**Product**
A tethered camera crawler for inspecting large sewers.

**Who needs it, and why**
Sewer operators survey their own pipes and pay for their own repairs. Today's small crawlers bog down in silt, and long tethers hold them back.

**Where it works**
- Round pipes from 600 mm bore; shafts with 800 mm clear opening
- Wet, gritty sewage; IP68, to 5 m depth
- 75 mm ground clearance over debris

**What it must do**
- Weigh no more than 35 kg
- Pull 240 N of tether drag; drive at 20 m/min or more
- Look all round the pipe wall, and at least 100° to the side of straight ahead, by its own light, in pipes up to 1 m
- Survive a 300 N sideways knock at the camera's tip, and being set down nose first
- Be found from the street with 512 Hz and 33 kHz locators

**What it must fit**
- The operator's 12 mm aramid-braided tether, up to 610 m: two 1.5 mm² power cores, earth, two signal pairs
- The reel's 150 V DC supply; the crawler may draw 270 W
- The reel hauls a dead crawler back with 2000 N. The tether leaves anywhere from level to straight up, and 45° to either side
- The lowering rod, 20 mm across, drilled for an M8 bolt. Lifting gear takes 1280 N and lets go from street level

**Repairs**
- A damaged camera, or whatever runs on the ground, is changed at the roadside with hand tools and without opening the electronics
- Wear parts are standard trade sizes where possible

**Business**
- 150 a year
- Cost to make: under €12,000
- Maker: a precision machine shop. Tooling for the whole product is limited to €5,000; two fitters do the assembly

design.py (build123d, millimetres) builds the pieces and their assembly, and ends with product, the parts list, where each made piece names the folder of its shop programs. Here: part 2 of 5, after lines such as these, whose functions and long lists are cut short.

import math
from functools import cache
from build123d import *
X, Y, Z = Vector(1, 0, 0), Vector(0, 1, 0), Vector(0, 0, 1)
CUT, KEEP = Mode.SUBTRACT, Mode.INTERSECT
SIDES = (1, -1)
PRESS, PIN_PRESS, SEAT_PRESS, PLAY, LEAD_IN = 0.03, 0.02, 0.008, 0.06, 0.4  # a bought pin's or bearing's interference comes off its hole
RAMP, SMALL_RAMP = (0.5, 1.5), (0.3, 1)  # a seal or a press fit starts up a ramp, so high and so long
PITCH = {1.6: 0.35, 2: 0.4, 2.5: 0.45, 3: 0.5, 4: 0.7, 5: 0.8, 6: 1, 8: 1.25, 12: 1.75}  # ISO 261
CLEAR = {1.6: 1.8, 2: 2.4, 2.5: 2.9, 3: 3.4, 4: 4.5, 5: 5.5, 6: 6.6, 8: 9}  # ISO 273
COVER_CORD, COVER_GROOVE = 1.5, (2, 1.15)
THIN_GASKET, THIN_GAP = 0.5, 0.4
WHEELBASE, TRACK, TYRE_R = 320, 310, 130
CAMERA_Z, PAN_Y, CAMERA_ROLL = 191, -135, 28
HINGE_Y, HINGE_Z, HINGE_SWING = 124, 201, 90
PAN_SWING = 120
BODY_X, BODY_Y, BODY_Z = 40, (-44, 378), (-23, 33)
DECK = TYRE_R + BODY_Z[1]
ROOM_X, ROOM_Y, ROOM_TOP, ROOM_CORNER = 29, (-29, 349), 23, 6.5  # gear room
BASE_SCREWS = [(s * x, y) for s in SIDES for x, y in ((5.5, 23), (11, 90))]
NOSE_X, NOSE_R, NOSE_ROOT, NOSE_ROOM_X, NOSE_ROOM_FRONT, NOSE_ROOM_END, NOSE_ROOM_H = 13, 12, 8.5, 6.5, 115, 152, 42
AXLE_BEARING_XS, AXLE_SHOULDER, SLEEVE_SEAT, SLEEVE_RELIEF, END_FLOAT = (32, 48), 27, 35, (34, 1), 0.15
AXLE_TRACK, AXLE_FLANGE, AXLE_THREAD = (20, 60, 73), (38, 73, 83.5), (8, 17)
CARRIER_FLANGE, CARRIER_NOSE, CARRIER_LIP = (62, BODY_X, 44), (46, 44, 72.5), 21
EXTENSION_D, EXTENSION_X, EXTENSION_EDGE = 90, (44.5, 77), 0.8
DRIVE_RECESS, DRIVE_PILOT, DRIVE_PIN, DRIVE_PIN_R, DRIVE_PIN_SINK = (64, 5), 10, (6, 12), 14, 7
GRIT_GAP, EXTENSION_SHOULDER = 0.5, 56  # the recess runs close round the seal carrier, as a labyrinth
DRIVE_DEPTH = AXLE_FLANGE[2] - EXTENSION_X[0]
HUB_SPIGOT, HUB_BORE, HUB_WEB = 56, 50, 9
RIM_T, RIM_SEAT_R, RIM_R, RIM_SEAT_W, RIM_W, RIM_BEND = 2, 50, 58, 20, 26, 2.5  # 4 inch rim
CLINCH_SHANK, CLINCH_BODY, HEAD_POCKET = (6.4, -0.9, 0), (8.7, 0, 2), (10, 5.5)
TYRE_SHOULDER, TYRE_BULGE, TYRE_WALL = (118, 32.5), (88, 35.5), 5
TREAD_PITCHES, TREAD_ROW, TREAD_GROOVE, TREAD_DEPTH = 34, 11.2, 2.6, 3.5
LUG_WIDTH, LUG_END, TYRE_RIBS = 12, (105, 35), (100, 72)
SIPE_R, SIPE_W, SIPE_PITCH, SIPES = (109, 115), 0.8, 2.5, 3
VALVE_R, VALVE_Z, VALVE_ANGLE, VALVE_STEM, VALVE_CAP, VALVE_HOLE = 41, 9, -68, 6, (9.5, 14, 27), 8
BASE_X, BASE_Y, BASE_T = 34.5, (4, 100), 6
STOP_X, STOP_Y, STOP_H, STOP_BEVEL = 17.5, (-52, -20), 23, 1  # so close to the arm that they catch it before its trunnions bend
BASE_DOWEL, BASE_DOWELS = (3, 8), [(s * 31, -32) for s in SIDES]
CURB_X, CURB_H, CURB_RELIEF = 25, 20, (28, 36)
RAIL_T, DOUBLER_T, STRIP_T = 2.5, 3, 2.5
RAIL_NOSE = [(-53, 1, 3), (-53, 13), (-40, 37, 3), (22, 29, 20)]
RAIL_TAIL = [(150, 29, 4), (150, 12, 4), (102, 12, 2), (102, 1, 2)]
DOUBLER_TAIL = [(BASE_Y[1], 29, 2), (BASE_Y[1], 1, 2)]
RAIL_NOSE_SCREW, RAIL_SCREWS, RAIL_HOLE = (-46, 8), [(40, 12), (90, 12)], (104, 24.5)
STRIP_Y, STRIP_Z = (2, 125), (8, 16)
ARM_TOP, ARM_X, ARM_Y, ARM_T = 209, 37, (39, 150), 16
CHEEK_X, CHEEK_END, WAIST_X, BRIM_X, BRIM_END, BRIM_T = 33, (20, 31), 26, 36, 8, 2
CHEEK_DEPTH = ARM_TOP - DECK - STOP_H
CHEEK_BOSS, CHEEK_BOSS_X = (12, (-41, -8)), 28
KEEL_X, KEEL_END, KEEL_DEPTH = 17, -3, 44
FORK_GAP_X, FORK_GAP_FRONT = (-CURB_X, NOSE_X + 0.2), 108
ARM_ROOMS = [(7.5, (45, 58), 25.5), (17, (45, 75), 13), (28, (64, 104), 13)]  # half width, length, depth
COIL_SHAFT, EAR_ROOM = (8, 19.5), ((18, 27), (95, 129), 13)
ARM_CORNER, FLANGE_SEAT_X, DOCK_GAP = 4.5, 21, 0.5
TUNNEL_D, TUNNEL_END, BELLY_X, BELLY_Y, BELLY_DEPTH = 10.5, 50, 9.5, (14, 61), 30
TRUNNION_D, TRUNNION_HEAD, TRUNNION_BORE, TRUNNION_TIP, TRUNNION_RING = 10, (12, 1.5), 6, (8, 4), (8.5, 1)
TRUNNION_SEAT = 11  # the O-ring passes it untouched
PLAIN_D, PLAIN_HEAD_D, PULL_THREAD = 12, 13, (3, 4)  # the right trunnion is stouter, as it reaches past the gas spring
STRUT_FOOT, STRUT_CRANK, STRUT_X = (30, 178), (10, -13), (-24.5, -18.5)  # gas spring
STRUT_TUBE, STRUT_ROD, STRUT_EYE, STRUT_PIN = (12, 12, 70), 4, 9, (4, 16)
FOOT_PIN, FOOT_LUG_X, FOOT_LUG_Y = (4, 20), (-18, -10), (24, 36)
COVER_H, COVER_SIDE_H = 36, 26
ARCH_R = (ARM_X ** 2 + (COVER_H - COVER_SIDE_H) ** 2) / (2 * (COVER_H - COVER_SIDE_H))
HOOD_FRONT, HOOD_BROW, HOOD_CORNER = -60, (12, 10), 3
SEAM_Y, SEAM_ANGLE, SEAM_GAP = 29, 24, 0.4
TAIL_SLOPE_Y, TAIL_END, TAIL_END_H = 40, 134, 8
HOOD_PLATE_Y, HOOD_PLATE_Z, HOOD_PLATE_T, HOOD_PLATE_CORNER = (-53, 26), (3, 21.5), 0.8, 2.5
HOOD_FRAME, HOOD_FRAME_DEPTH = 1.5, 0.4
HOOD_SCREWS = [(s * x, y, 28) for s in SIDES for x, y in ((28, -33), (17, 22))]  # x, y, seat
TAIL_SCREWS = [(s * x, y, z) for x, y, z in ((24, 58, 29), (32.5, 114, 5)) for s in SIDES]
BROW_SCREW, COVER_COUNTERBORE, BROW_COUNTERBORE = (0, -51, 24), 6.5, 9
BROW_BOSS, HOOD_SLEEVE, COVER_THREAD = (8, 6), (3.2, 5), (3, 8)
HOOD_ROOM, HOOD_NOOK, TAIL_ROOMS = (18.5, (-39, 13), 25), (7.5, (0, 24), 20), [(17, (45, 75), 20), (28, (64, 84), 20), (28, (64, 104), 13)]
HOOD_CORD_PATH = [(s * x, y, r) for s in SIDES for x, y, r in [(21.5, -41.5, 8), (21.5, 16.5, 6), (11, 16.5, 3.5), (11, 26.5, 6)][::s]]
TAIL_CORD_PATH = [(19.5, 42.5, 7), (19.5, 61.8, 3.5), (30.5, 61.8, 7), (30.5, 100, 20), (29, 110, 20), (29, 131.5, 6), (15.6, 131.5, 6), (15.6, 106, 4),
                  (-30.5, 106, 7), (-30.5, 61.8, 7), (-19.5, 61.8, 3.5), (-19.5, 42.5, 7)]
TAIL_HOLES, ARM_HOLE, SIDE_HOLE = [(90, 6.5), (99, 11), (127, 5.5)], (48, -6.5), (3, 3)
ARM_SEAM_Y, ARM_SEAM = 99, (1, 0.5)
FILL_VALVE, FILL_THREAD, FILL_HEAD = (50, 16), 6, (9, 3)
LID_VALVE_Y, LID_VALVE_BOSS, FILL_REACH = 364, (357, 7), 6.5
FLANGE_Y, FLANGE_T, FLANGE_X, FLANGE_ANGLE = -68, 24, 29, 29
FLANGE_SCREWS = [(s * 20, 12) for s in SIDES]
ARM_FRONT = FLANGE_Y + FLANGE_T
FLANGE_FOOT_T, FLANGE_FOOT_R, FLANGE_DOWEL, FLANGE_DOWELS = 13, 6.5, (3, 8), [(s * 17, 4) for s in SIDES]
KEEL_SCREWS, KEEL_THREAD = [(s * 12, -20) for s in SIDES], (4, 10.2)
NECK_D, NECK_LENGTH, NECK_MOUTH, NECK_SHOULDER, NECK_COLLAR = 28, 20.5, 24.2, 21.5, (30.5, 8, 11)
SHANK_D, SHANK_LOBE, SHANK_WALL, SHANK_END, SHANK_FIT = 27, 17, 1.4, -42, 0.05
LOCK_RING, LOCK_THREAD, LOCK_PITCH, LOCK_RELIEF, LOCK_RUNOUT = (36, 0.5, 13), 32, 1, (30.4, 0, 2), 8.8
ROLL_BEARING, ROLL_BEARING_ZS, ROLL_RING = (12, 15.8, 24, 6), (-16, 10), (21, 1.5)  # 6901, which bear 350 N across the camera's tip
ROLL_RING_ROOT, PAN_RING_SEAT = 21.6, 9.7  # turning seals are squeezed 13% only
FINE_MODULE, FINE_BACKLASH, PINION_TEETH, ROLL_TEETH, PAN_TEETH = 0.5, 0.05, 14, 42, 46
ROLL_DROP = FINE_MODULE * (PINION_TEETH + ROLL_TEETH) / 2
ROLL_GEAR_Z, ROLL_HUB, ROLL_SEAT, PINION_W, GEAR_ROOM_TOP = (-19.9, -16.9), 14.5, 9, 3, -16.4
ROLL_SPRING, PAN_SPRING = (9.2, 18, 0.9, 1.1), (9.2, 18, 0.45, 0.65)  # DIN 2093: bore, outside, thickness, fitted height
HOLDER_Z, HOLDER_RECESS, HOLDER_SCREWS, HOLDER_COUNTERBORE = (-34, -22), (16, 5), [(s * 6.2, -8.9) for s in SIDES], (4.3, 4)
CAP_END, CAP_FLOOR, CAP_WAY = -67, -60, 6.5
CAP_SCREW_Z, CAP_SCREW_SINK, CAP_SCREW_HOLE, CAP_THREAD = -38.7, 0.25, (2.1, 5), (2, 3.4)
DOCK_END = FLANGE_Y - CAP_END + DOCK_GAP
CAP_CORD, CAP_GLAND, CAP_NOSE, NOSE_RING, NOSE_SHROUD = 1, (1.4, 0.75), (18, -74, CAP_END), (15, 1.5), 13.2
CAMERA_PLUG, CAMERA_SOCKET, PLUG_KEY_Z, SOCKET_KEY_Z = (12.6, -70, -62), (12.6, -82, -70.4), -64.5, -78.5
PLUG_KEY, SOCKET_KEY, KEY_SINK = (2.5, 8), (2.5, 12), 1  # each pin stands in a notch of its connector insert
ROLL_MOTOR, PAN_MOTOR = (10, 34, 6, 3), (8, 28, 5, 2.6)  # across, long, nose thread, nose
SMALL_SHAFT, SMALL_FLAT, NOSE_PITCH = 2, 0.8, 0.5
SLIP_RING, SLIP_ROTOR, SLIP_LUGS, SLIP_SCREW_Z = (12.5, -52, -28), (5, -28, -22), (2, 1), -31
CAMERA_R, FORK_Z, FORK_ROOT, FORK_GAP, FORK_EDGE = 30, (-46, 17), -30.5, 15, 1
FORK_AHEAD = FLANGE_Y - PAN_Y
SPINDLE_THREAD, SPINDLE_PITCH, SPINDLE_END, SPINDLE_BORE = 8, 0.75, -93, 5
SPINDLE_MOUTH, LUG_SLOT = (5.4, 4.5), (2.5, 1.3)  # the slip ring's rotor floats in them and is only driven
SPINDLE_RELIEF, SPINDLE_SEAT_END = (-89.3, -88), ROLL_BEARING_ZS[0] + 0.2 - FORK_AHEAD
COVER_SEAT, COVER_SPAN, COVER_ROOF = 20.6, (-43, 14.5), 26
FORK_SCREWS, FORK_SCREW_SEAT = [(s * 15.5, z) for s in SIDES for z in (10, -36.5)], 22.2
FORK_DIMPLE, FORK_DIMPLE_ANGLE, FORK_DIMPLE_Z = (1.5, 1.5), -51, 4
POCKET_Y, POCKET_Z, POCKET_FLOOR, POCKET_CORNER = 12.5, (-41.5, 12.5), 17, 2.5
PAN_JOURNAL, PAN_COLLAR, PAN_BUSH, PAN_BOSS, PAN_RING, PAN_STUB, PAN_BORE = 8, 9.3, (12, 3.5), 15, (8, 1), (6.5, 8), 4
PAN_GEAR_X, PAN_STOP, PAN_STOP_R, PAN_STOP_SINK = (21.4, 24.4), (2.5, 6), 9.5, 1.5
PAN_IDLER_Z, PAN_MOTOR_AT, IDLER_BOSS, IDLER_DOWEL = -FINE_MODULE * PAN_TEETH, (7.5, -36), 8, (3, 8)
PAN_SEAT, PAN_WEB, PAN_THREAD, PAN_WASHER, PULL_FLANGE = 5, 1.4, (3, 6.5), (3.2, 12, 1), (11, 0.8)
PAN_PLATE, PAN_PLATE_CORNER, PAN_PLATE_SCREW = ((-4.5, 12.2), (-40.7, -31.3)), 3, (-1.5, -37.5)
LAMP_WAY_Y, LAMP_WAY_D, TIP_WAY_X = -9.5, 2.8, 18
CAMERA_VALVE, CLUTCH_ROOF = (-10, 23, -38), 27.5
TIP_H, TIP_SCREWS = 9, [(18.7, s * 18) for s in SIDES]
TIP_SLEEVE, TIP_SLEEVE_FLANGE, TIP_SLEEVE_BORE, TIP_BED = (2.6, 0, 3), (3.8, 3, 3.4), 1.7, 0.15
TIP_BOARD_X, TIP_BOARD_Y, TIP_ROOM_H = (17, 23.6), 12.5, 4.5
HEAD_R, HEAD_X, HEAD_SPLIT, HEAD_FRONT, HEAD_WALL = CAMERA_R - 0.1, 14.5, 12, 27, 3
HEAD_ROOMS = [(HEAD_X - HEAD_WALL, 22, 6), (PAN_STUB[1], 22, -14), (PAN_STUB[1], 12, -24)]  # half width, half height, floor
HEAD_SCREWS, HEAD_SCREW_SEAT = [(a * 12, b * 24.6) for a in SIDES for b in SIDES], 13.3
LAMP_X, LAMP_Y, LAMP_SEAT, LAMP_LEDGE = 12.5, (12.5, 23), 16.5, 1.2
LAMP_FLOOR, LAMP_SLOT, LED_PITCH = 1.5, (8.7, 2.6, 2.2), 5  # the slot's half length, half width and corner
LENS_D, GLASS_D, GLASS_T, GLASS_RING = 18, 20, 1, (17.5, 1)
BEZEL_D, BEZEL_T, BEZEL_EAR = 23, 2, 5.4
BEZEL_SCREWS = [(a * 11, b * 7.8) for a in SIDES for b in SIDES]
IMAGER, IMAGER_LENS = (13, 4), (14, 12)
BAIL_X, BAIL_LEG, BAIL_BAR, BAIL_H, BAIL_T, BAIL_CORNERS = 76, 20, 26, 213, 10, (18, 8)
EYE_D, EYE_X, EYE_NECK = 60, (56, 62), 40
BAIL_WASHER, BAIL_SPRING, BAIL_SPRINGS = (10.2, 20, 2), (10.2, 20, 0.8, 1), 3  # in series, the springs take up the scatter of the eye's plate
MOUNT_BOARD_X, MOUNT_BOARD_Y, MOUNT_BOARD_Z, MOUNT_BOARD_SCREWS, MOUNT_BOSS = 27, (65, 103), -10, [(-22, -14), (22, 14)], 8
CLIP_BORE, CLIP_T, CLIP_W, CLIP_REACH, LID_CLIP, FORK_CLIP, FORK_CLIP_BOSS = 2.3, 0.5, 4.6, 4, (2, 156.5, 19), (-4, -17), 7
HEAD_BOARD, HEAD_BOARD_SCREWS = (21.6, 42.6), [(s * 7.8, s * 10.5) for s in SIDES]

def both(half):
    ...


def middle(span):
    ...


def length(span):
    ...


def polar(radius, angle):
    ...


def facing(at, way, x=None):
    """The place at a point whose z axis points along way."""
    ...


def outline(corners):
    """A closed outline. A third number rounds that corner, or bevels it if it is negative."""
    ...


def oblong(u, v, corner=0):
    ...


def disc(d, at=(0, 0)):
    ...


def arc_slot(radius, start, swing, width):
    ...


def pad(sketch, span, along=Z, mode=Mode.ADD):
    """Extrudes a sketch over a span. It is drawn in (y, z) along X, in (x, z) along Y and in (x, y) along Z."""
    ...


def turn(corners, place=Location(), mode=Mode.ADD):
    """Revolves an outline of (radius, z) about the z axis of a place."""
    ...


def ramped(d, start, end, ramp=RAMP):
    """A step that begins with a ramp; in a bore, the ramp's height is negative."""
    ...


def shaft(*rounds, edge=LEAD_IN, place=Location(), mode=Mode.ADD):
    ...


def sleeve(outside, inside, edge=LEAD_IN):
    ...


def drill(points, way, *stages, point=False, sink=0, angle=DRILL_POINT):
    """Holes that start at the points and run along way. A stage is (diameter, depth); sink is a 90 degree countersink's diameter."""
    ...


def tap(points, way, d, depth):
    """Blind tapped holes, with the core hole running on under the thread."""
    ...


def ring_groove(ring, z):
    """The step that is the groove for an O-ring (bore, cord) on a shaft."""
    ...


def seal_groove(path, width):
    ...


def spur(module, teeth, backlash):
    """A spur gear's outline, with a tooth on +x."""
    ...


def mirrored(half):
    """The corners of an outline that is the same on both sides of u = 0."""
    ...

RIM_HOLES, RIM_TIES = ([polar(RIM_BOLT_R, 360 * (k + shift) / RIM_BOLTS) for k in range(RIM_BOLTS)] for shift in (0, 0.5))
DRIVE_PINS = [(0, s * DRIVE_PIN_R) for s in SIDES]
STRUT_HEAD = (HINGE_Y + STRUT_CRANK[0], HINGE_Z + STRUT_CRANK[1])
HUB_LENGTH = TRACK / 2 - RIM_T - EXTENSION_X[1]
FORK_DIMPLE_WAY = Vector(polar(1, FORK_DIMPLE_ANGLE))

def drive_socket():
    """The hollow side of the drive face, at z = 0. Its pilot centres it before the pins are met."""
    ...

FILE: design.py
def make_extension():
    wide = length(EXTENSION_X)
    shoulder, pilot = wide + DRIVE_RECESS[1] - GRIT_GAP, wide + DRIVE_DEPTH - length(AXLE_FLANGE)
    with BuildPart() as part:
        shaft((EXTENSION_D, 0, wide), edge=EXTENSION_EDGE)
        shaft((EXTENSION_SHOULDER, wide / 2, shoulder), (CARRIER_NOSE[0], shoulder, pilot), (AXLE_FLANGE[0] - PLAY, pilot, wide + DRIVE_DEPTH))
        drive_socket()
        drill([(x, y, wide + DRIVE_DEPTH) for x, y in DRIVE_PINS], -Z, (DRIVE_PIN[0] - PIN_PRESS, DRIVE_PIN_SINK + 1), point=True)
    return part.part


def make_wheel_hub():
    end = HUB_LENGTH + 2 * RIM_T + 1
    with BuildPart() as part:
        shaft((EXTENSION_D, 0, HUB_LENGTH), edge=EXTENSION_EDGE)
        shaft((HUB_SPIGOT - 0.4, HUB_LENGTH / 2, end))
        drive_socket()
        drill([(0, 0, end)], -Z, (HUB_BORE, end - DRIVE_DEPTH - HUB_WEB), sink=HUB_BORE + 2 * LEAD_IN)
        tap([(x, y, HUB_LENGTH) for x, y in RIM_HOLES], -Z, 6, 15)
        drill([(x, y, HUB_LENGTH) for x, y in RIM_TIES], -Z, HEAD_POCKET)  # covers the screws that hold the rim's halves together
    return part.part


def rim_line(depth):
    """The rim's section at a depth under its visible face: disc, bead seat, flange and lip."""
    seat, lip = RIM_SEAT_R - RIM_T + depth, RIM_R - RIM_T + depth
    web, flange = RIM_T - depth, RIM_SEAT_W + RIM_T - depth
    return [(HUB_SPIGOT / 2, web), (seat, web, RIM_BEND + depth), (seat, flange, RIM_BEND + RIM_T - depth), (lip, flange, RIM_BEND + depth), (lip, RIM_W)]


def make_inner_rim():
    with BuildPart() as part:
        turn(rim_line(0) + rim_line(RIM_T)[::-1])
        drill(RIM_HOLES, Z, (CLEAR[6], RIM_T))
        drill(RIM_TIES, Z, (CLEAR[5], RIM_T))
    return part.part


def make_outer_rim():
    with BuildPart() as part:
        add(make_inner_rim())
        drill(RIM_TIES, Z, (CLINCH_SHANK[0], RIM_T))
        drill([(*polar(VALVE_R, VALVE_ANGLE), VALVE_Z)], Vector(polar(1, VALVE_ANGLE)), (VALVE_HOLE, RIM_R - VALVE_R))
    return part.part


def tyre_section(inset, lug=False):
    """The tyre's section in (radius, z), its crown lowered by inset; with lug, the skin that the tread blocks are cut from."""
    (shoulder_r, shoulder_z), crown = TYRE_SHOULDER, (TYRE_R - inset, 0)
    shoulder = (shoulder_r - 0.8 * inset, shoulder_z - 0.5 * inset)
    with BuildSketch() as sketch:
        with BuildLine():
            TangentArc(crown, shoulder, tangent=(0, 1))
            if lug:
                Polyline(shoulder, LUG_END, (LUG_END[0], shoulder_z - 1), (shoulder_r - 4.5, shoulder_z - 2.5))
                TangentArc((TYRE_R - TREAD_DEPTH - 1, 0), (shoulder_r - 4.5, shoulder_z - 2.5), tangent=(0, 1))
            else:
                ThreePointArc(shoulder, TYRE_BULGE, (RIM_R + 0.3, RIM_W - 1))
                Polyline((RIM_R + 0.3, RIM_W - 1), (RIM_R + 0.3, RIM_SEAT_W), (RIM_SEAT_R + RIM_BEND, RIM_SEAT_W), (RIM_SEAT_R, RIM_SEAT_W - RIM_BEND), (RIM_SEAT_R, 0))
            mirror(about=Plane.XZ)
        make_face()
    return Plane.XZ * sketch.sketch


def air_section(inset):
    """The section of the room inside the tyre."""
    foot, bead = (RIM_SEAT_R + inset, VALVE_Z + VALVE_HOLE / 2 + 1 - inset), (RIM_R + 4, RIM_SEAT_W - inset)
    shoulder = (TYRE_SHOULDER[0] - TYRE_WALL - 2 - inset, TYRE_SHOULDER[1] - TYRE_WALL - 2 - inset)
    with BuildSketch() as sketch:
        with BuildLine():
            Polyline((foot[0], 0), foot, bead)
            ThreePointArc(bead, (TYRE_BULGE[0], TYRE_BULGE[1] - TYRE_WALL - inset), shoulder)
            TangentArc((TYRE_R - TREAD_DEPTH - TYRE_WALL - inset, 0), shoulder, tangent=(0, 1))
            mirror(about=Plane.XZ)
        make_face()
    return Plane.XZ * sketch.sketch


def make_tyre():
    """Five rows of diamond blocks between two rows of siped shoulder lugs. One pitch is modelled, and repeated all round."""
    step = 360 / TREAD_PITCHES
    carcass, skin = tyre_section(TREAD_DEPTH), tyre_section(0, lug=True)
    for r in TYRE_RIBS:
        z = split(carcass, Plane.YZ.offset(r), Keep.TOP if r > TYRE_BULGE[0] else Keep.BOTTOM).bounding_box().max.Z
        carcass += Plane.XZ * oblong((r - 0.6, r + 0.6), both(z + 0.7))
    blocks = []
    for row in range(-3, 4):
        z, out = row * TREAD_ROW, math.copysign(1, row)
        along = math.pi * (TYRE_R - row ** 2) / TREAD_PITCHES - 0.7 * TREAD_GROOVE
        across = TREAD_ROW - 0.7 * TREAD_GROOVE
        shape = [(-along, z), (0, z - across), (along, z), (0, z + across)]
        if abs(row) == 3:
            point, half = z - out * across, LUG_WIDTH / 2
            shape = [(0, point), (half, point + out * half), (half, 2 * z), (-half, 2 * z), (-half, point + out * half)]
        block = extrude(Plane.YZ.offset(LUG_END[0] - 1 if abs(row) == 3 else TYRE_SHOULDER[0] - 4) * outline(shape), TYRE_R / 4, dir=X)
        if abs(row) == 3:
            sipe = extrude(Plane.XY.offset(out * (TYRE_SHOULDER[1] - 1)) * oblong(SIPE_R, both(SIPE_W / 2)), LUG_WIDTH, dir=out * Z)
            block -= GridLocations(0, SIPE_PITCH, 1, SIPES) * sipe
        blocks += [Rot(Z=step * (k + row % 2 / 2 - 0.25)) * block for k in (0, 1)]
    with BuildPart() as pitch:
        revolve(skin, revolution_arc=step)
        add(Compound(blocks), mode=CUT)
        grooves = pitch.part
        revolve(skin, revolution_arc=step, mode=Mode.REPLACE)
        add(grooves, mode=CUT)
        revolve(carcass - air_section(0), revolution_arc=step)
    cuts = [Plane.XZ, Plane.XZ.rotated((0, 0, step))]
    faces = [f for f in pitch.faces() if not any(all(abs(c.to_local_coords(Vector(v)).Z) < 0.001 for v in f.vertices()) for c in cuts)]
    return Solid(Shell([f for k in range(TREAD_PITCHES) for f in (Rot(Z=k * step) * Compound(faces)).faces()]))


def make_inner_tube():
    """With its angled Schrader valve and cap."""
    with BuildPart() as part:
        revolve(air_section(0) - air_section(1))
        shaft((VALVE_STEM, VALVE_R, RIM_SEAT_R + 0.7), edge=0, place=facing((0, 0, VALVE_Z), Vector(polar(1, VALVE_ANGLE))))
        shaft((VALVE_STEM + 1, VALVE_Z - VALVE_HOLE / 2, VALVE_CAP[1]), VALVE_CAP, edge=1, place=Pos(polar(VALVE_R, VALVE_ANGLE)))
    return part.part


# ======== Camera mount

def make_mount_base():
    """Its two front blocks are the camera's level stop, and catch its arm when it is knocked sideways."""
    side = [(STOP_Y[0], 0, 5), (BASE_Y[1], 0), (BASE_Y[1], CURB_H), (STOP_Y[1], CURB_H), (STOP_Y[1], STOP_H), (STOP_Y[0], STOP_H, 9)]
    with BuildPart() as part:
        pad(outline(side), both(BASE_X), X)
        pad(oblong(both(STOP_X), (2 * STOP_Y[0], BASE_Y[0]), ROOM_CORNER), (0, STOP_H), mode=CUT)
        pad(outline(mirrored([(STOP_X, STOP_H - STOP_BEVEL), (STOP_X + STOP_BEVEL, STOP_H)])), STOP_Y, Y, CUT)
        pad(oblong(both(CURB_X), (STOP_Y[1], 2 * BASE_Y[1]), ROOM_CORNER), (BASE_T, STOP_H), mode=CUT)
        pad(oblong((-CURB_RELIEF[0], 0), (CURB_RELIEF[1], 2 * BASE_Y[1]), ROOM_CORNER), (BASE_T, STOP_H), mode=CUT)
        pad(oblong(FOOT_LUG_X, FOOT_LUG_Y), (BASE_T, CURB_H))
        drill(BASE_SCREWS, Z, (CLEAR[4], BASE_T))
        drill(BASE_DOWELS, Z, (BASE_DOWEL[0] + PRESS, BASE_DOWEL[1] / 2 + 1), point=True)
        for s in SIDES:
            tap([(s * BASE_X, *RAIL_NOSE_SCREW)], -s * X, 5, 12)
            drill([(s * BASE_X, y, z) for y, z in RAIL_SCREWS], -s * X, (3, BASE_X - CURB_X))
        drill([(-BASE_X, STRUT_FOOT[0], STRUT_FOOT[1] - DECK)], X, (FOOT_PIN[0] + 0.1, FOOT_PIN[1] + 0.3), (2.5, BASE_X + FOOT_LUG_X[1]))  # the rail keeps the pin in
    return part.part


def make_side_rail():
    with BuildPart() as part:
        pad(outline(RAIL_NOSE + RAIL_TAIL), (0, RAIL_T))
        drill([RAIL_NOSE_SCREW], Z, (CLEAR[5], RAIL_T))
        drill([*RAIL_SCREWS, RAIL_HOLE], Z, (CLEAR[3], RAIL_T))
    return part.part


def make_rail_doubler():
    with BuildPart() as part:
        pad(outline(RAIL_NOSE + DOUBLER_TAIL), (0, DOUBLER_T))
        drill([RAIL_NOSE_SCREW], Z, (CLEAR[5], DOUBLER_T))
        drill(RAIL_SCREWS, Z, (CLEAR[3], DOUBLER_T))
    return part.part


def make_rail_strip():
    with BuildPart() as part:
        pad(oblong(STRIP_Y, STRIP_Z, 2), (0, STRIP_T))
        drill(RAIL_SCREWS, Z, (CLEAR[3], STRIP_T))
    return part.part


def fork_gap():
    return oblong(FORK_GAP_X, (FORK_GAP_FRONT, 2 * ARM_Y[1]), ARM_CORNER)

def make_mount_arm():
    """Carries the camera and folds upward about its rear ears. The camera's dock is wet, and drains behind the keel; the potted socket at its end closes the tractor.
    A tunnel joins the socket and the rooms under hood and tail, so that each has an O-ring of its own."""
    hinge, axis, dock = HINGE_Z - ARM_TOP, CAMERA_Z - ARM_TOP, DOCK_END
    crank_y, crank_z = STRUT_HEAD[0], STRUT_HEAD[1] - ARM_TOP
    with BuildPart() as part:
        pad(outline([(ARM_Y[0], 0), (ARM_Y[0], -ARM_T), (ARM_Y[1], -ARM_T, ARM_T / 2 - 0.5), (ARM_Y[1], 0, ARM_T / 2 - 0.5)]), both(ARM_X), X)
        pad(outline([(ARM_FRONT, 0), (ARM_FRONT, -CHEEK_DEPTH, 9), (CHEEK_END[1], -CHEEK_DEPTH), (CHEEK_END[1], -ARM_T), (CHEEK_END[0], 0)]), both(CHEEK_X), X)
        pad(oblong(both(WAIST_X), (0, ARM_Y[0])), (-ARM_T, 0))
        pad(oblong(both(BRIM_X), (ARM_FRONT, BRIM_END)), (-BRIM_T, 0))
        for s in SIDES:
            pad(disc(*CHEEK_BOSS), (s * CHEEK_BOSS_X, s * CHEEK_X), X)
        pad(oblong(both(KEEL_X), (ARM_FRONT, KEEL_END)), (-KEEL_DEPTH, 0))
        for root, depth in ((BELLY_Y[0], BELLY_DEPTH), (CHEEK_END[1], CHEEK_DEPTH)):
            pad(outline(mirrored([(KEEL_X, ARM_FRONT), (KEEL_X, root), (BELLY_X, root, ROOM_CORNER), (BELLY_X, BELLY_Y[1])])), (-depth, 0))
        pad(oblong(both(FLANGE_SEAT_X), (ARM_FRONT, KEEL_END)), (-CHEEK_DEPTH, 0))
        pad(outline([(crank_y - 5, -ARM_T), (crank_y - 5, crank_z - 5, -2), (crank_y + 5, crank_z - 5, -2), (crank_y + 5, -ARM_T)]), (-BASE_X, -CURB_X), X)
        pad(fork_gap(), (-ARM_T, 0), mode=CUT)
        for half, span, depth in ARM_ROOMS:
            pad(oblong(both(half), span, ARM_CORNER), (-depth, 0), mode=CUT)
        pad(oblong(*EAR_ROOM[:2], ARM_CORNER - 0.2), (-EAR_ROOM[2], 0), mode=CUT)
        pad(Pos(0, axis) * shank_outline(-DOCK_GAP), (ARM_FRONT, dock), Y, CUT)
        drill([(0, dock, axis)], Y, (CAP_NOSE[0], length(CAP_NOSE)), (CAMERA_SOCKET[0], FLANGE_Y - CAMERA_SOCKET[1] - dock), (TUNNEL_D, TUNNEL_END - dock), point=True, sink=CAP_NOSE[0] + 3 * LEAD_IN)
        drill([(0, FLANGE_Y - SOCKET_KEY_Z)], -Z, (SOCKET_KEY[0] - PIN_PRESS, -axis))
        drill([(0, COIL_SHAFT[1])], -Z, (COIL_SHAFT[0], -axis))
        for path in (HOOD_CORD_PATH, TAIL_CORD_PATH):
            pad(seal_groove(path, COVER_GROOVE[0]), (-COVER_GROOVE[1], 0), mode=CUT)
        posts = [(x, middle(MOUNT_BOARD_Y) + y) for x, y in MOUNT_BOARD_SCREWS]
        for x, y in posts:
            out = (math.copysign(MOUNT_BOSS, x), math.copysign(MOUNT_BOSS, y - middle(MOUNT_BOARD_Y)))
            pad(oblong(sorted((x - out[0] / 2, x + out[0])), sorted((y - out[1] / 2, y + out[1]))), (-EAR_ROOM[2], MOUNT_BOARD_Z))
        tap([(x, y, MOUNT_BOARD_Z) for x, y in posts], -Z, 2, 4.1)
        drill([(x, ARM_FRONT, axis + z) for x, z in KEEL_SCREWS], Y, (CLEAR[4], KEEL_END - ARM_FRONT))
        drill([(x, ARM_FRONT, axis + z) for x, z in FLANGE_DOWELS], Y, (FLANGE_DOWEL[0] - PIN_PRESS, FLANGE_DOWEL[1] / 2 + 1), point=True)
        tap([(x, ARM_FRONT, axis + z) for x, z in FLANGE_SCREWS], Y, 4, 12)
        tap([(x, y) for x, y, _ in HOOD_SCREWS + TAIL_SCREWS], -Z, *COVER_THREAD)
        for s, gap, head, seat in zip(SIDES, FORK_GAP_X[::-1], (TRUNNION_HEAD[0], PLAIN_HEAD_D), (TRUNNION_SEAT, PLAIN_D)):
            drill([(s * ARM_X, HINGE_Y, hinge)], -s * X, (head + 0.5, TRUNNION_HEAD[1]), (seat, ARM_X - abs(gap)))
            drill([(s * ARM_X, *ARM_HOLE)], -s * X, SIDE_HOLE, point=True)
            pad(oblong((ARM_SEAM_Y, ARM_SEAM_Y + ARM_SEAM[0]), (-ARM_T, 0)), (s * ARM_X, s * (ARM_X - ARM_SEAM[1])), X, CUT)
        drill([(-BASE_X, crank_y, crank_z)], X, (STRUT_PIN[0], BASE_X - CURB_X))
    return part.part


def arched_cover(side):
    """The arched body that hood and tail share, with its bevelled brow, cut to an outline seen from the side."""
    front = HOOD_FRONT
    turn([(0, front), (ARCH_R - HOOD_BROW[1], front), (ARCH_R, front + HOOD_BROW[0]), (ARCH_R, TAIL_END), (0, TAIL_END)], facing((0, 0, COVER_H - ARCH_R), Y, -Z))
    pad(outline([(-ARM_X, front, -HOOD_CORNER), (ARM_X, front, -HOOD_CORNER), (ARM_X, TAIL_END), (-ARM_X, TAIL_END)]), (0, 2 * COVER_H), mode=KEEP)
    pad(outline(side), both(2 * ARM_X), X, KEEP)


def seam_at(z):
    return SEAM_Y + z * math.tan(math.radians(SEAM_ANGLE))


def make_hood():
    """Plastic, so that the locating coils under it can radiate. Its screws bear on bonded steel sleeves."""
    top = COVER_H + 1
    with BuildPart() as part:
        arched_cover([(HOOD_FRONT, 0), (SEAM_Y, 0), (seam_at(top), top), (HOOD_FRONT, top)])
        for half, span, height in (HOOD_ROOM, HOOD_NOOK):
            pad(oblong(both(half), span, ROOM_CORNER), (0, height), mode=CUT)
        for x, y, seat in [BROW_SCREW, *HOOD_SCREWS]:
            drill([(x, y, top)], -Z, (COVER_COUNTERBORE if x else BROW_COUNTERBORE, top - seat), (HOOD_SLEEVE[1] + 0.1, top))
        drill([BROW_SCREW[:2]], Z, (BROW_BOSS[0] + 0.6, BROW_BOSS[1]))
        for s in SIDES:
            for more, depth in ((HOOD_FRAME, HOOD_FRAME_DEPTH), (0, HOOD_FRAME_DEPTH + HOOD_PLATE_T)):
                panel = oblong(*((low - more, high + more) for low, high in (HOOD_PLATE_Y, HOOD_PLATE_Z)), HOOD_PLATE_CORNER + more)
                pad(panel, (s * ARM_X, s * (ARM_X - depth)), X, CUT)
    return part.part


def make_hood_plate():
    with BuildPart() as part:
        pad(oblong(both(length(HOOD_PLATE_Y) / 2 - 0.3), both(length(HOOD_PLATE_Z) / 2 - 0.3), HOOD_PLATE_CORNER), (0, HOOD_PLATE_T))
    return part.part


def make_tail():
    slope = (COVER_H - TAIL_END_H) / (TAIL_END - TAIL_SLOPE_Y)
    peak = (COVER_H - slope * (SEAM_Y + SEAM_GAP - TAIL_SLOPE_Y)) / (1 + slope * math.tan(math.radians(SEAM_ANGLE)))
    with BuildPart() as part:
        arched_cover([(SEAM_Y + SEAM_GAP, 0), (TAIL_END, 0), (TAIL_END, TAIL_END_H), (seam_at(peak) + SEAM_GAP, peak)])
        pad(fork_gap(), (0, COVER_H), mode=CUT)
        for half, span, height in TAIL_ROOMS:
            pad(oblong(both(half), span, ARM_CORNER), (0, height), mode=CUT)
        for x, y, seat in TAIL_SCREWS:
            drill([(x, y, COVER_H)], -Z, (COVER_COUNTERBORE, COVER_H - seat), (CLEAR[3], COVER_H))
        for s in SIDES:
            drill([(s * ARM_X, y, z) for y, z in TAIL_HOLES], -s * X, SIDE_HOLE, point=True)
        drill([(ARM_X, *FILL_VALVE)], -X, (FILL_HEAD[0] + 1, FILL_HEAD[1]), (FILL_THREAD, 10), (FILL_THREAD - PITCH[FILL_THREAD], ARM_X - TAIL_ROOMS[0][0] + 1), point=True)
    return part.part


def make_hollow_trunnion():
    """Pressed into the left ear, it turns in the lid's nose. The wires run along its bore and leave by its window; z runs inward from its head."""
    head, ear, end = TRUNNION_HEAD[1], ARM_X - FORK_GAP_X[1], ARM_X - NOSE_ROOM_X
    groove, journal = ring_groove(TRUNNION_RING, (ear + end) / 2), TRUNNION_D - PLAY
    window = (ARM_X - EAR_ROOM[0][1], ARM_X - EAR_ROOM[0][0])
    with BuildPart() as part:
        shaft((TRUNNION_HEAD[0], 0, head), (TRUNNION_SEAT + PRESS, head, ear - 1), (journal, ear, groove[1]), groove, (journal, groove[2], end))
        drill([(0, 0, end)], -Z, (TRUNNION_BORE, end - window[0]), point=True, sink=TRUNNION_BORE + 1)
        pad(oblong((0, TRUNNION_D), window), both(TRUNNION_D), Y, CUT)
        tap([(0, 0)], Z, *PULL_THREAD)
    return part.part


def make_plain_trunnion():
    head, ear, nose = TRUNNION_HEAD[1], ARM_X + FORK_GAP_X[0], ARM_X - FORK_GAP_X[1]
    with BuildPart() as part:
        shaft((PLAIN_HEAD_D, 0, head), (PLAIN_D + PRESS, head, ear - 1), (PLAIN_D - PLAY, ear, nose), (TRUNNION_TIP[0] - PLAY, nose, nose + TRUNNION_TIP[1]))
        tap([(0, 0)], Z, *PULL_THREAD)
    return part.part


def make_crank_pin():
    """Its head keeps the gas spring's eye on the arm."""
    with BuildPart() as part:
        shaft((STRUT_PIN[0] + PRESS, 0, STRUT_PIN[1]), (STRUT_PIN[0] + 2, STRUT_PIN[1], STRUT_PIN[1] + 1.5))
    return part.part


# ======== Camera

def shank_outline(less=0):
    """The camera's shank, seen along it: round about the spindle and about the rotation motor. It enters its dock at one angle only."""
    big, small = SHANK_D / 2 - less, SHANK_LOBE / 2 - less
    side = Vector(polar(1, -math.degrees(math.asin((big - small) / ROLL_DROP))))
    (ux, uy, _), (lx, ly, _) = side * big, side * small - Y * ROLL_DROP
    with BuildSketch() as sketch:
        with BuildLine():
            ThreePointArc((ux, uy), (0, big), (-ux, uy))
            Line((-ux, uy), (-lx, ly))
            ThreePointArc((-lx, ly), (0, -ROLL_DROP - small), (lx, ly))
            Line((lx, ly), (ux, uy))
        make_face()
    return sketch.sketch


def make_camera_flange():
    """Dowelled to the arm and screwed to it at all four corners. It guides the camera's shank, and the lock ring draws the camera onto its threaded neck."""
    top, mouth, brow = ARM_TOP - CAMERA_Z, NECK_COLLAR[1], FLANGE_Y - BROW_SCREW[1]
    slope, sole = math.tan(math.radians(FLANGE_ANGLE)), top - KEEL_DEPTH
    with BuildPart() as part:
        pad(outline(mirrored([(FLANGE_X - KEEL_DEPTH * slope, sole, 4), (FLANGE_X, top, 1)])), (-FLANGE_T, 0))
        pad(outline(mirrored([(KEEL_X, sole, FLANGE_FOOT_R), (KEEL_X, top - (FLANGE_X - KEEL_X) / slope, ROOM_CORNER), (FLANGE_X, top, 1)])), (-FLANGE_T, FLANGE_FOOT_T - FLANGE_T))
        shaft((LOCK_RELIEF[0], -1, LOCK_RELIEF[2]), (LOCK_THREAD, LOCK_RELIEF[2], mouth))
        pad(disc(BROW_BOSS[0], (0, brow)), (top, top + BROW_BOSS[1]), Y)
        pad(shank_outline(-SHANK_FIT), (-FLANGE_T, mouth), mode=CUT)
        drill(FLANGE_SCREWS, -Z, (CLEAR[4], FLANGE_T), sink=9)
        tap([(x, y, -FLANGE_T) for x, y in KEEL_SCREWS], Z, *KEEL_THREAD)
        drill([(x, y, -FLANGE_T) for x, y in FLANGE_DOWELS], Z, (FLANGE_DOWEL[0] + PRESS, FLANGE_DOWEL[1] / 2 + 1), point=True)
        tap([(0, top + BROW_BOSS[1], brow)], -Y, *COVER_THREAD)
    return part.part


def make_camera_housing():
    """Carries the fork's bearings. Its shank encloses the rotation gears, and is closed by the cap."""
    rear, front = (z + ROLL_BEARING[3] for z in ROLL_BEARING_ZS)
    with BuildPart() as part:
        pad(shank_outline(), (SHANK_END, 0))
        pad(shank_outline(SHANK_WALL), (SHANK_END, GEAR_ROOM_TOP), mode=CUT)
        chamfer(part.faces().sort_by(Axis.Z)[0].inner_wires()[0].edges(), LEAD_IN)
        shaft((SHANK_D - PLAY, -1, NECK_COLLAR[1]), NECK_COLLAR, (NECK_D, NECK_COLLAR[2], NECK_LENGTH))
        drill([(0, 0, GEAR_ROOM_TOP)], Z, (ROLL_BEARING[2], rear - GEAR_ROOM_TOP))
        drill([(0, 0, NECK_LENGTH)], -Z, (NECK_MOUTH, NECK_LENGTH - front), (NECK_SHOULDER, NECK_LENGTH - rear), sink=NECK_MOUTH + 2 * LEAD_IN)
        drill([(0, 0, front)], -Z, ROLL_BEARING[2:], sink=NECK_MOUTH)
        for s in SIDES:
            drill([(s * SHANK_D / 2, 0, CAP_SCREW_Z)], -s * X, (CAP_SCREW_HOLE[0], 2 * SHANK_WALL), sink=CAP_SCREW_HOLE[1])
    return part.part


def make_lock_ring():
    """Knurled, and captive behind the fork; it draws the housing's collar onto the flange."""
    with BuildPart() as part:
        sleeve([LOCK_RING], [(LOCK_THREAD, LOCK_RING[1], LOCK_RUNOUT), (LOCK_THREAD - LOCK_PITCH, LOCK_RUNOUT, NECK_COLLAR[2]), (NECK_D + 0.2, NECK_COLLAR[2], LOCK_RING[2])])
    return part.part


def make_motor_holder():
    """Carries the rotation motor and clamps the slip ring. Screwed on the cap, it closes the groove of the cap's O-ring."""
    rear, front = HOLDER_Z
    with BuildPart() as part:
        pad(shank_outline(SHANK_WALL + SHANK_FIT), HOLDER_Z)
        drill([(0, 0, front)], -Z, HOLDER_RECESS, (SLIP_RING[0] + 0.1, front - rear))
        drill([(0, -ROLL_DROP, front)], -Z, ROLL_MOTOR[2:], (ROLL_MOTOR[0] + 0.2, front - rear))
        drill([(x, y, front) for x, y in HOLDER_SCREWS], -Z, HOLDER_COUNTERBORE, (CLEAR[2], front - rear))
        drill([(0, 0, SLIP_SCREW_Z)], Y, (3, SHANK_D))
    return part.part


def make_camera_cap():
    """Closes the camera, so that it keeps its own air when it is taken off. The plug is pinned and potted in its nose, which shrouds the contacts and pilots in the arm."""
    front, (wide, deep) = HOLDER_Z[0], CAP_GLAND
    nose, tip = CAP_NOSE[0] - 2 * SHANK_FIT, CAP_NOSE[1]
    groove = ring_groove((CAP_NOSE[0] - 1.6 * NOSE_RING[1], NOSE_RING[1]), middle(CAP_NOSE[1:]))
    room = disc(SLIP_RING[0] + 1) + oblong(both(CAP_WAY / 2), (-ROLL_DROP, 0)) + disc(ROLL_MOTOR[0] + 0.5, (0, -ROLL_DROP))
    with BuildPart() as part:
        for less, top in ((0, SHANK_END), (SHANK_WALL + SHANK_FIT, front - wide), (SHANK_WALL + deep, front)):
            pad(shank_outline(less), (CAP_END, top))
        shaft((nose, tip, groove[1]), groove, (nose, groove[2], CAP_END + 1))
        pad(room, (CAP_FLOOR, front), mode=CUT)
        drill([(0, 0, tip)], Z, (NOSE_SHROUD, CAMERA_PLUG[1] - tip), (CAMERA_PLUG[0], CAP_FLOOR - tip), sink=NOSE_SHROUD + 2 * LEAD_IN)
        drill([(0, 0, PLUG_KEY_Z)], Y, (PLUG_KEY[0] - PIN_PRESS, SHANK_D))
        tap([(x, y, front) for x, y in HOLDER_SCREWS], -Z, 2, 5)
        for s in SIDES:
            tap([(s * (SHANK_D / 2 - SHANK_WALL), 0, CAP_SCREW_Z)], -s * X, *CAP_THREAD)
    return part.part


def make_fork():
    """Turns endlessly on its hollow spindle. The +x arm holds the pan gears, the -x arm the wires."""
    rear, tip = FORK_Z
    shoulder, nut, land = ROLL_BEARING_ZS[1] + ROLL_BEARING[3] - FORK_AHEAD, SPINDLE_RELIEF[1], NECK_MOUTH - 0.2
    groove = ring_groove((ROLL_RING_ROOT, ROLL_RING[1]), (rear + shoulder) / 2)
    motor_y, motor_z = PAN_MOTOR_AT
    with BuildPart() as part:
        turn([(0, rear), (CAMERA_R, rear, -FORK_EDGE), (CAMERA_R, tip), (0, tip)])
        shaft((SPINDLE_THREAD, SPINDLE_END, SPINDLE_RELIEF[0]), (SPINDLE_THREAD - 1, *SPINDLE_RELIEF), (ROLL_SEAT - PRESS, nut, SPINDLE_SEAT_END),
              *ramped(ROLL_BEARING[0] + SEAT_PRESS, SPINDLE_SEAT_END, shoulder, SMALL_RAMP), (ROLL_HUB, shoulder, shoulder + 0.5),
              (land, shoulder + 0.5, groove[1]), groove, (land, groove[2], rear + 1))
        pad(oblong(both(SPINDLE_THREAD), both(LUG_SLOT[0] / 2)), (SPINDLE_END, SPINDLE_END + LUG_SLOT[1]), mode=CUT)
        pad(oblong(both(FORK_GAP), both(CAMERA_R)), (FORK_ROOT, tip), mode=CUT)
        for s in SIDES:
            seat, inward = s * COVER_SEAT, -s * X
            pad(oblong(both(CAMERA_R), COVER_SPAN), (seat, s * 2 * CAMERA_R), X, CUT)
            pocket = oblong(both(POCKET_Y), POCKET_Z, POCKET_CORNER) - disc(PAN_BOSS) - disc(FORK_CLIP_BOSS, FORK_CLIP)
            if s > 0:
                pocket = oblong((-POCKET_Y, -PAN_BOSS / 2), POCKET_Z, POCKET_CORNER - 0.1)
            pad(pocket, (s * POCKET_FLOOR, seat), X, CUT)
            drill([(seat, 0, 0)], inward, PAN_BUSH, (PAN_RING_SEAT, PAN_BUSH[1] + 1.3 * PAN_RING[1]), (PAN_JOURNAL + 0.5, COVER_SEAT), sink=PAN_BUSH[0] + 0.6)
            drill([(seat, y, z) for y, z in FORK_SCREWS if z > 0], inward, (2, COVER_SEAT - FORK_GAP))
            tap([(seat, y, z) for y, z in FORK_SCREWS if z < 0], inward, 2, 5.5)
            tap([(s * x, y, tip) for x, y in TIP_SCREWS], -Z, 1.6, 3.8)
            drill([(s * TIP_WAY_X, s * LAMP_WAY_Y, tip)], -Z, (LAMP_WAY_D, tip - POCKET_Z[1] + 1), point=True)
        tap([(-COVER_SEAT, *FORK_CLIP)], X, 2, 3.7)
        drill([FORK_DIMPLE_WAY * CAMERA_R + Z * FORK_DIMPLE_Z], -FORK_DIMPLE_WAY, FORK_DIMPLE, point=True)
        drill([(COVER_SEAT, 0, PAN_IDLER_Z)], -X, (IDLER_DOWEL[0] - PIN_PRESS, 4.4), point=True)
        drill([(COVER_SEAT, 0, -PAN_STOP_R)], -X, (PAN_STOP[0] - PIN_PRESS, COVER_SEAT - FORK_GAP))
        pad(oblong(*PAN_PLATE, PAN_PLATE_CORNER), (COVER_SEAT - PAN_MOTOR[3], COVER_SEAT), X, CUT)
        tap([(COVER_SEAT - PAN_MOTOR[3], *PAN_PLATE_SCREW)], -X, 2, 4.5)
        drill([(-POCKET_FLOOR, motor_y, motor_z)], X, (PAN_MOTOR[0] + 0.2, POCKET_FLOOR + COVER_SEAT))
        drill([(-POCKET_FLOOR, 0, motor_z)], X, (SPINDLE_BORE + 0.5, POCKET_FLOOR + 3), point=True)
        drill([(-POCKET_FLOOR, LAMP_WAY_Y, motor_z)], X, (LAMP_WAY_D, 2 * POCKET_FLOOR))
        for stage in (SPINDLE_MOUTH, (SPINDLE_BORE, motor_z - SPINDLE_END)):
            drill([(0, 0, SPINDLE_END)], Z, stage, point=True)
        drill([CAMERA_VALVE], Y, (FILL_HEAD[0] + 1, CAMERA_R))
        drill([CAMERA_VALVE], -Y, (FILL_THREAD, FILL_REACH + 1.5), (FILL_THREAD - PITCH[FILL_THREAD], CAMERA_VALVE[1] - motor_y))
    return part.part


def make_fork_cover():
    """z = 0 is its sealing face; y runs along the camera."""
    under = COVER_SEAT + THIN_GAP
    with BuildPart() as part:
        pad(disc(2 * CAMERA_R, (0, -under)), (COVER_SPAN[0] + 0.1, COVER_SPAN[1] - 0.1), Y)
        pad(oblong(both(COVER_SEAT + 0.2), both(2 * CAMERA_R)), (0, CAMERA_R), mode=KEEP)
        pad(oblong(both(POCKET_Y), POCKET_Z, POCKET_CORNER) - disc(IDLER_BOSS - 2, (0, PAN_IDLER_Z)), (0, COVER_ROOF - under), mode=CUT)
        pad(disc(IDLER_BOSS, (0, PAN_IDLER_Z)), (0, PAN_GEAR_X[1] + 0.4 - under), mode=CUT)
        pad(disc(IDLER_BOSS), (0, CLUTCH_ROOF - under), mode=CUT)
        drill([(x, y, CAMERA_R - under) for x, y in FORK_SCREWS], -Z, (4.3, CAMERA_R - FORK_SCREW_SEAT), (CLEAR[2], CAMERA_R))
    return part.part


def make_fork_gasket():
    with BuildPart() as part:
        pad(oblong(both(COVER_SEAT + 0.2), (COVER_SPAN[0] + 0.1, COVER_SPAN[1] - 0.1)), (0, THIN_GASKET))
        pad(oblong(both(POCKET_Y), POCKET_Z, POCKET_CORNER), (0, THIN_GASKET), mode=CUT)
        drill(FORK_SCREWS, Z, (CLEAR[2], THIN_GASKET))
    return part.part


def make_spindle_spacer():
    """Lets the spindle's nut clamp both inner rings without loading the balls."""
    span = (0, length(ROLL_BEARING_ZS) - ROLL_BEARING[3])
    with BuildPart() as part:
        sleeve([(ROLL_HUB, *span)], [(ROLL_BEARING[0] + 0.1, *span)], edge=0.2)
    return part.part


def make_rotation_wheel():
    """A slip clutch: the nut seats on the spindle's shoulder, and its disc springs press the wheel on the bearing's inner ring. It slips at 0.6 N m."""
    high = ROLL_BEARING_ZS[0] - ROLL_GEAR_Z[0]
    with BuildPart() as part:
        pad(spur(FINE_MODULE, ROLL_TEETH, FINE_BACKLASH), (0, length(ROLL_GEAR_Z)))
        pad(disc(ROLL_HUB), (0, high))
        drill([(0, 0)], Z, (ROLL_SEAT, high))
    return part.part


def flatted(d):
    """The section of a camera motor's shaft."""
    return disc(d) - oblong((SMALL_FLAT + (d - SMALL_SHAFT) / 2, d), both(d))


def make_camera_pinion():
    with BuildPart() as part:
        pad(spur(FINE_MODULE, PINION_TEETH, FINE_BACKLASH), (0, PINION_W))
        pad(flatted(SMALL_SHAFT), (0, PINION_W), mode=CUT)
    return part.part


def make_pan_idler():
    hub = PAN_GEAR_X[0] - COVER_SEAT - 0.05
    with BuildPart() as part:
        pad(spur(FINE_MODULE, PAN_TEETH, FINE_BACKLASH), (0, length(PAN_GEAR_X)))
        pad(disc(IDLER_BOSS), (-hub, 0))
        drill([(0, 0, -hub)], Z, (IDLER_DOWEL[0] + 0.05, hub + length(PAN_GEAR_X)))
    return part.part


def make_pan_motor_plate():
    """The motor is screwed tight into it before both go into the fork, whose recess keeps it from turning."""
    with BuildPart() as part:
        pad(oblong(*((low + 0.05, high - 0.05) for low, high in PAN_PLATE), PAN_PLATE_CORNER), (-PAN_MOTOR[3], 0))
        drill([PAN_MOTOR_AT], -Z, PAN_MOTOR[2:])
        drill([PAN_PLATE_SCREW], -Z, (CLEAR[2], PAN_MOTOR[3]))
    return part.part


def make_pan_bush():
    """Pressed into the fork over the O-ring, and greased. It ends short of the trunnion's collar, so that the head floats; a head-on bump of 1.4 kN presses it with 26 MPa."""
    span = (0, PAN_BUSH[1] - END_FLOAT)
    with BuildPart() as part:
        sleeve([(PAN_BUSH[0] + PRESS, *span)], [(PAN_JOURNAL, *span)], edge=0.2)
    return part.part


def pan_journal():
    """What both pan trunnions have: a stub that is pressed into the head up to its shoulder, a journal and a collar."""
    return (PAN_STUB[0] + PRESS, PAN_STUB[1], HEAD_X), *ramped(PAN_JOURNAL - PLAY, HEAD_X, COVER_SEAT, SMALL_RAMP), (PAN_COLLAR, COVER_SEAT, PAN_GEAR_X[0])


PAN_HUB_END = PAN_GEAR_X[0] + PAN_WEB + 2 * PAN_SPRING[3]


def make_pan_hub():
    """Its thread takes the clutch's screw, or a puller."""
    with BuildPart() as part:
        shaft(*pan_journal(), (PAN_SEAT - PRESS, PAN_GEAR_X[0], PAN_HUB_END), edge=0.2)
        tap([(0, 0, PAN_HUB_END)], -Z, *PAN_THREAD)
    return part.part


def make_pan_wheel():
    """A slip clutch: two disc springs, rim to rim in its recess, press it on the hub's collar, and it slips at 0.26 N m.
    They work on the flat top of their curve: 0.2 more or less of travel changes that by a tenth."""
    with BuildPart() as part:
        pad(spur(FINE_MODULE, PAN_TEETH, FINE_BACKLASH), PAN_GEAR_X)
        drill([(0, 0, PAN_GEAR_X[0])], Z, (PAN_SEAT, PAN_WEB), (PAN_SPRING[1] + 0.3, length(PAN_GEAR_X)))
    return part.part


def make_pan_trunnion():
    """The wires run through it; a puller grips under its flange."""
    rounds = (*pan_journal(), (PULL_FLANGE[0], PAN_GEAR_X[0], PAN_GEAR_X[0] + PULL_FLANGE[1]))
    with BuildPart() as part:
        sleeve(rounds, [(PAN_BORE, rounds[0][1], rounds[-1][2])], edge=0.3)
    return part.part


def head_body(span):
    """The pan head is round about the pan axis and about the camera's axis."""
    pad(Rot(Z=-90) * disc(2 * HEAD_R), both(HEAD_X), X)
    pad(disc(2 * CAMERA_R), span, mode=KEEP)


def head_opening():
    return oblong(*map(both, HEAD_ROOMS[0][:2]), ARM_CORNER)


def make_head_shell():
    rim = HEAD_SPLIT - THIN_GAP
    with BuildPart() as part:
        head_body((-CAMERA_R, rim))
        for wide, high, floor in HEAD_ROOMS:
            pad(oblong(both(wide), both(high), ARM_CORNER), (floor, rim), mode=CUT)
        drill([(-HEAD_X, 0, 0)], X, (PAN_STUB[0], 2 * HEAD_X))
        pad(arc_slot(PAN_STOP_R, -90 - PAN_SWING, 2 * PAN_SWING, PAN_STOP[0] + 0.3), (HEAD_X - PAN_STOP_SINK, HEAD_X), X, CUT)
        tap([(x, y, rim) for x, y in HEAD_SCREWS], -Z, 1.6, 4)
    return part.part


def make_head_gasket():
    with BuildPart() as part:
        pad(oblong(both(HEAD_X - 0.2), both(math.sqrt(CAMERA_R ** 2 - HEAD_SPLIT ** 2) - 0.4), 3), (0, THIN_GASKET))
        pad(head_opening(), (0, THIN_GASKET), mode=CUT)
        drill(HEAD_SCREWS, Z, (CLEAR[1.6], THIN_GASKET))
    return part.part


def lamp_outline(less):
    return oblong(both(LAMP_X - less), (LAMP_Y[0] + less, LAMP_Y[1] - less), 3.5 - less)

def make_head_face():
    """The head board's copper bears on the floors of the lamp wells, close round its LEDs, and gives them its heat through silicone-free thermal paste."""
    with BuildPart() as part:
        head_body((HEAD_SPLIT, HEAD_FRONT))
        for angle in (0, 180):
            pad(Rot(Z=angle) * lamp_outline(0), (LAMP_SEAT, HEAD_FRONT), mode=CUT)
            pad(Rot(Z=angle) * lamp_outline(LAMP_LEDGE), (HEAD_SPLIT + LAMP_FLOOR, LAMP_SEAT), mode=CUT)
            pad(Rot(Z=angle) * Pos(Y=middle(LAMP_Y)) * oblong(*map(both, LAMP_SLOT[:2]), LAMP_SLOT[2]), (HEAD_SPLIT, LAMP_SEAT), mode=CUT)
        drill([(0, 0, HEAD_FRONT)], -Z, (GLASS_D + 0.1, GLASS_T + 0.8 * GLASS_RING[1]), (IMAGER_LENS[0] + 2, HEAD_FRONT))
        pad(oblong(both(IMAGER[0] / 2 + 1.8), both(IMAGER[0] / 2 + 1.8), 2.5), (HEAD_SPLIT, HEAD_SPLIT + IMAGER[1] + 0.5), mode=CUT)
        tap([(x, y, HEAD_FRONT) for x, y in BEZEL_SCREWS], -Z, 1.6, 4)
        tap([(x, y, HEAD_SPLIT) for x, y in HEAD_BOARD_SCREWS], Z, 1.6, 4)
        drill([(x, y, HEAD_FRONT) for x, y in HEAD_SCREWS], -Z, (3.2, HEAD_FRONT - HEAD_SCREW_SEAT), (CLEAR[1.6], HEAD_FRONT))
    return part.part


def make_lamp_window():
    with BuildPart() as part:
        head_body((LAMP_SEAT, CAMERA_R))
        pad(lamp_outline(0.1), (LAMP_SEAT, CAMERA_R), mode=KEEP)
    return part.part


def make_lens_bezel():
    with BuildPart() as part:
        with BuildSketch() as plan:
            Circle(BEZEL_D / 2)
            for x, y in BEZEL_SCREWS:
                SlotCenterPoint((x / 2, y / 2), (x, y), BEZEL_EAR)
            fillet([v for v in plan.vertices() if abs(math.hypot(v.X, v.Y) - BEZEL_D / 2) < 0.01 and abs(v.Y) > 0.01], 2.2)
        extrude(amount=BEZEL_T)
        drill([(0, 0, BEZEL_T)], -Z, (LENS_D, BEZEL_T), sink=LENS_D + 2)
        drill([(x, y, BEZEL_T) for x, y in BEZEL_SCREWS], -Z, (3.2, BEZEL_T / 2), (CLEAR[1.6], BEZEL_T))
    return part.part


def make_tip_window():
    """The clear dome over a lamp in the fork's tip. It is bedded in neutral silicone, which also fills the wires' way under it and the gaps round its sleeves."""
    with BuildPart() as part:
        turn([(0, 0), (CAMERA_R, 0), (CAMERA_R, TIP_H, TIP_H - 1), (0, TIP_H)], Rot(Z=180))
        pad(oblong((FORK_GAP, 2 * CAMERA_R), both(CAMERA_R)), (0, TIP_H), mode=KEEP)
        pad(oblong((TIP_BOARD_X[0] - 0.3, TIP_BOARD_X[1] + 0.3), both(TIP_BOARD_Y + 0.3), 1.8), (0, TIP_ROOM_H), mode=CUT)
        drill([(x, y, TIP_H) for x, y in TIP_SCREWS], -Z, (TIP_SLEEVE_FLANGE[0] + 2 * TIP_BED, TIP_H - TIP_SLEEVE[2] + TIP_BED), (TIP_SLEEVE[0] + 2 * TIP_BED, TIP_H))
    return part.part


def make_tip_sleeve():
    """The screw clamps it on the fork, so that the acrylic under its flange carries none of the screw's force."""
    with BuildPart() as part:
        sleeve([TIP_SLEEVE, TIP_SLEEVE_FLANGE], [(TIP_SLEEVE_BORE, 0, TIP_SLEEVE_FLANGE[2])], edge=0)
    return part.part


# ======== Bail and claw

BAIL_BAR_Z = BAIL_H - BAIL_BAR / 2
POST_X = (BODY_X, EYE_X[0] - BAIL_WASHER[2])
BAIL_GRIP = length(EYE_X) + 2 * BAIL_WASHER[2] + BAIL_SPRINGS * BAIL_SPRING[3]
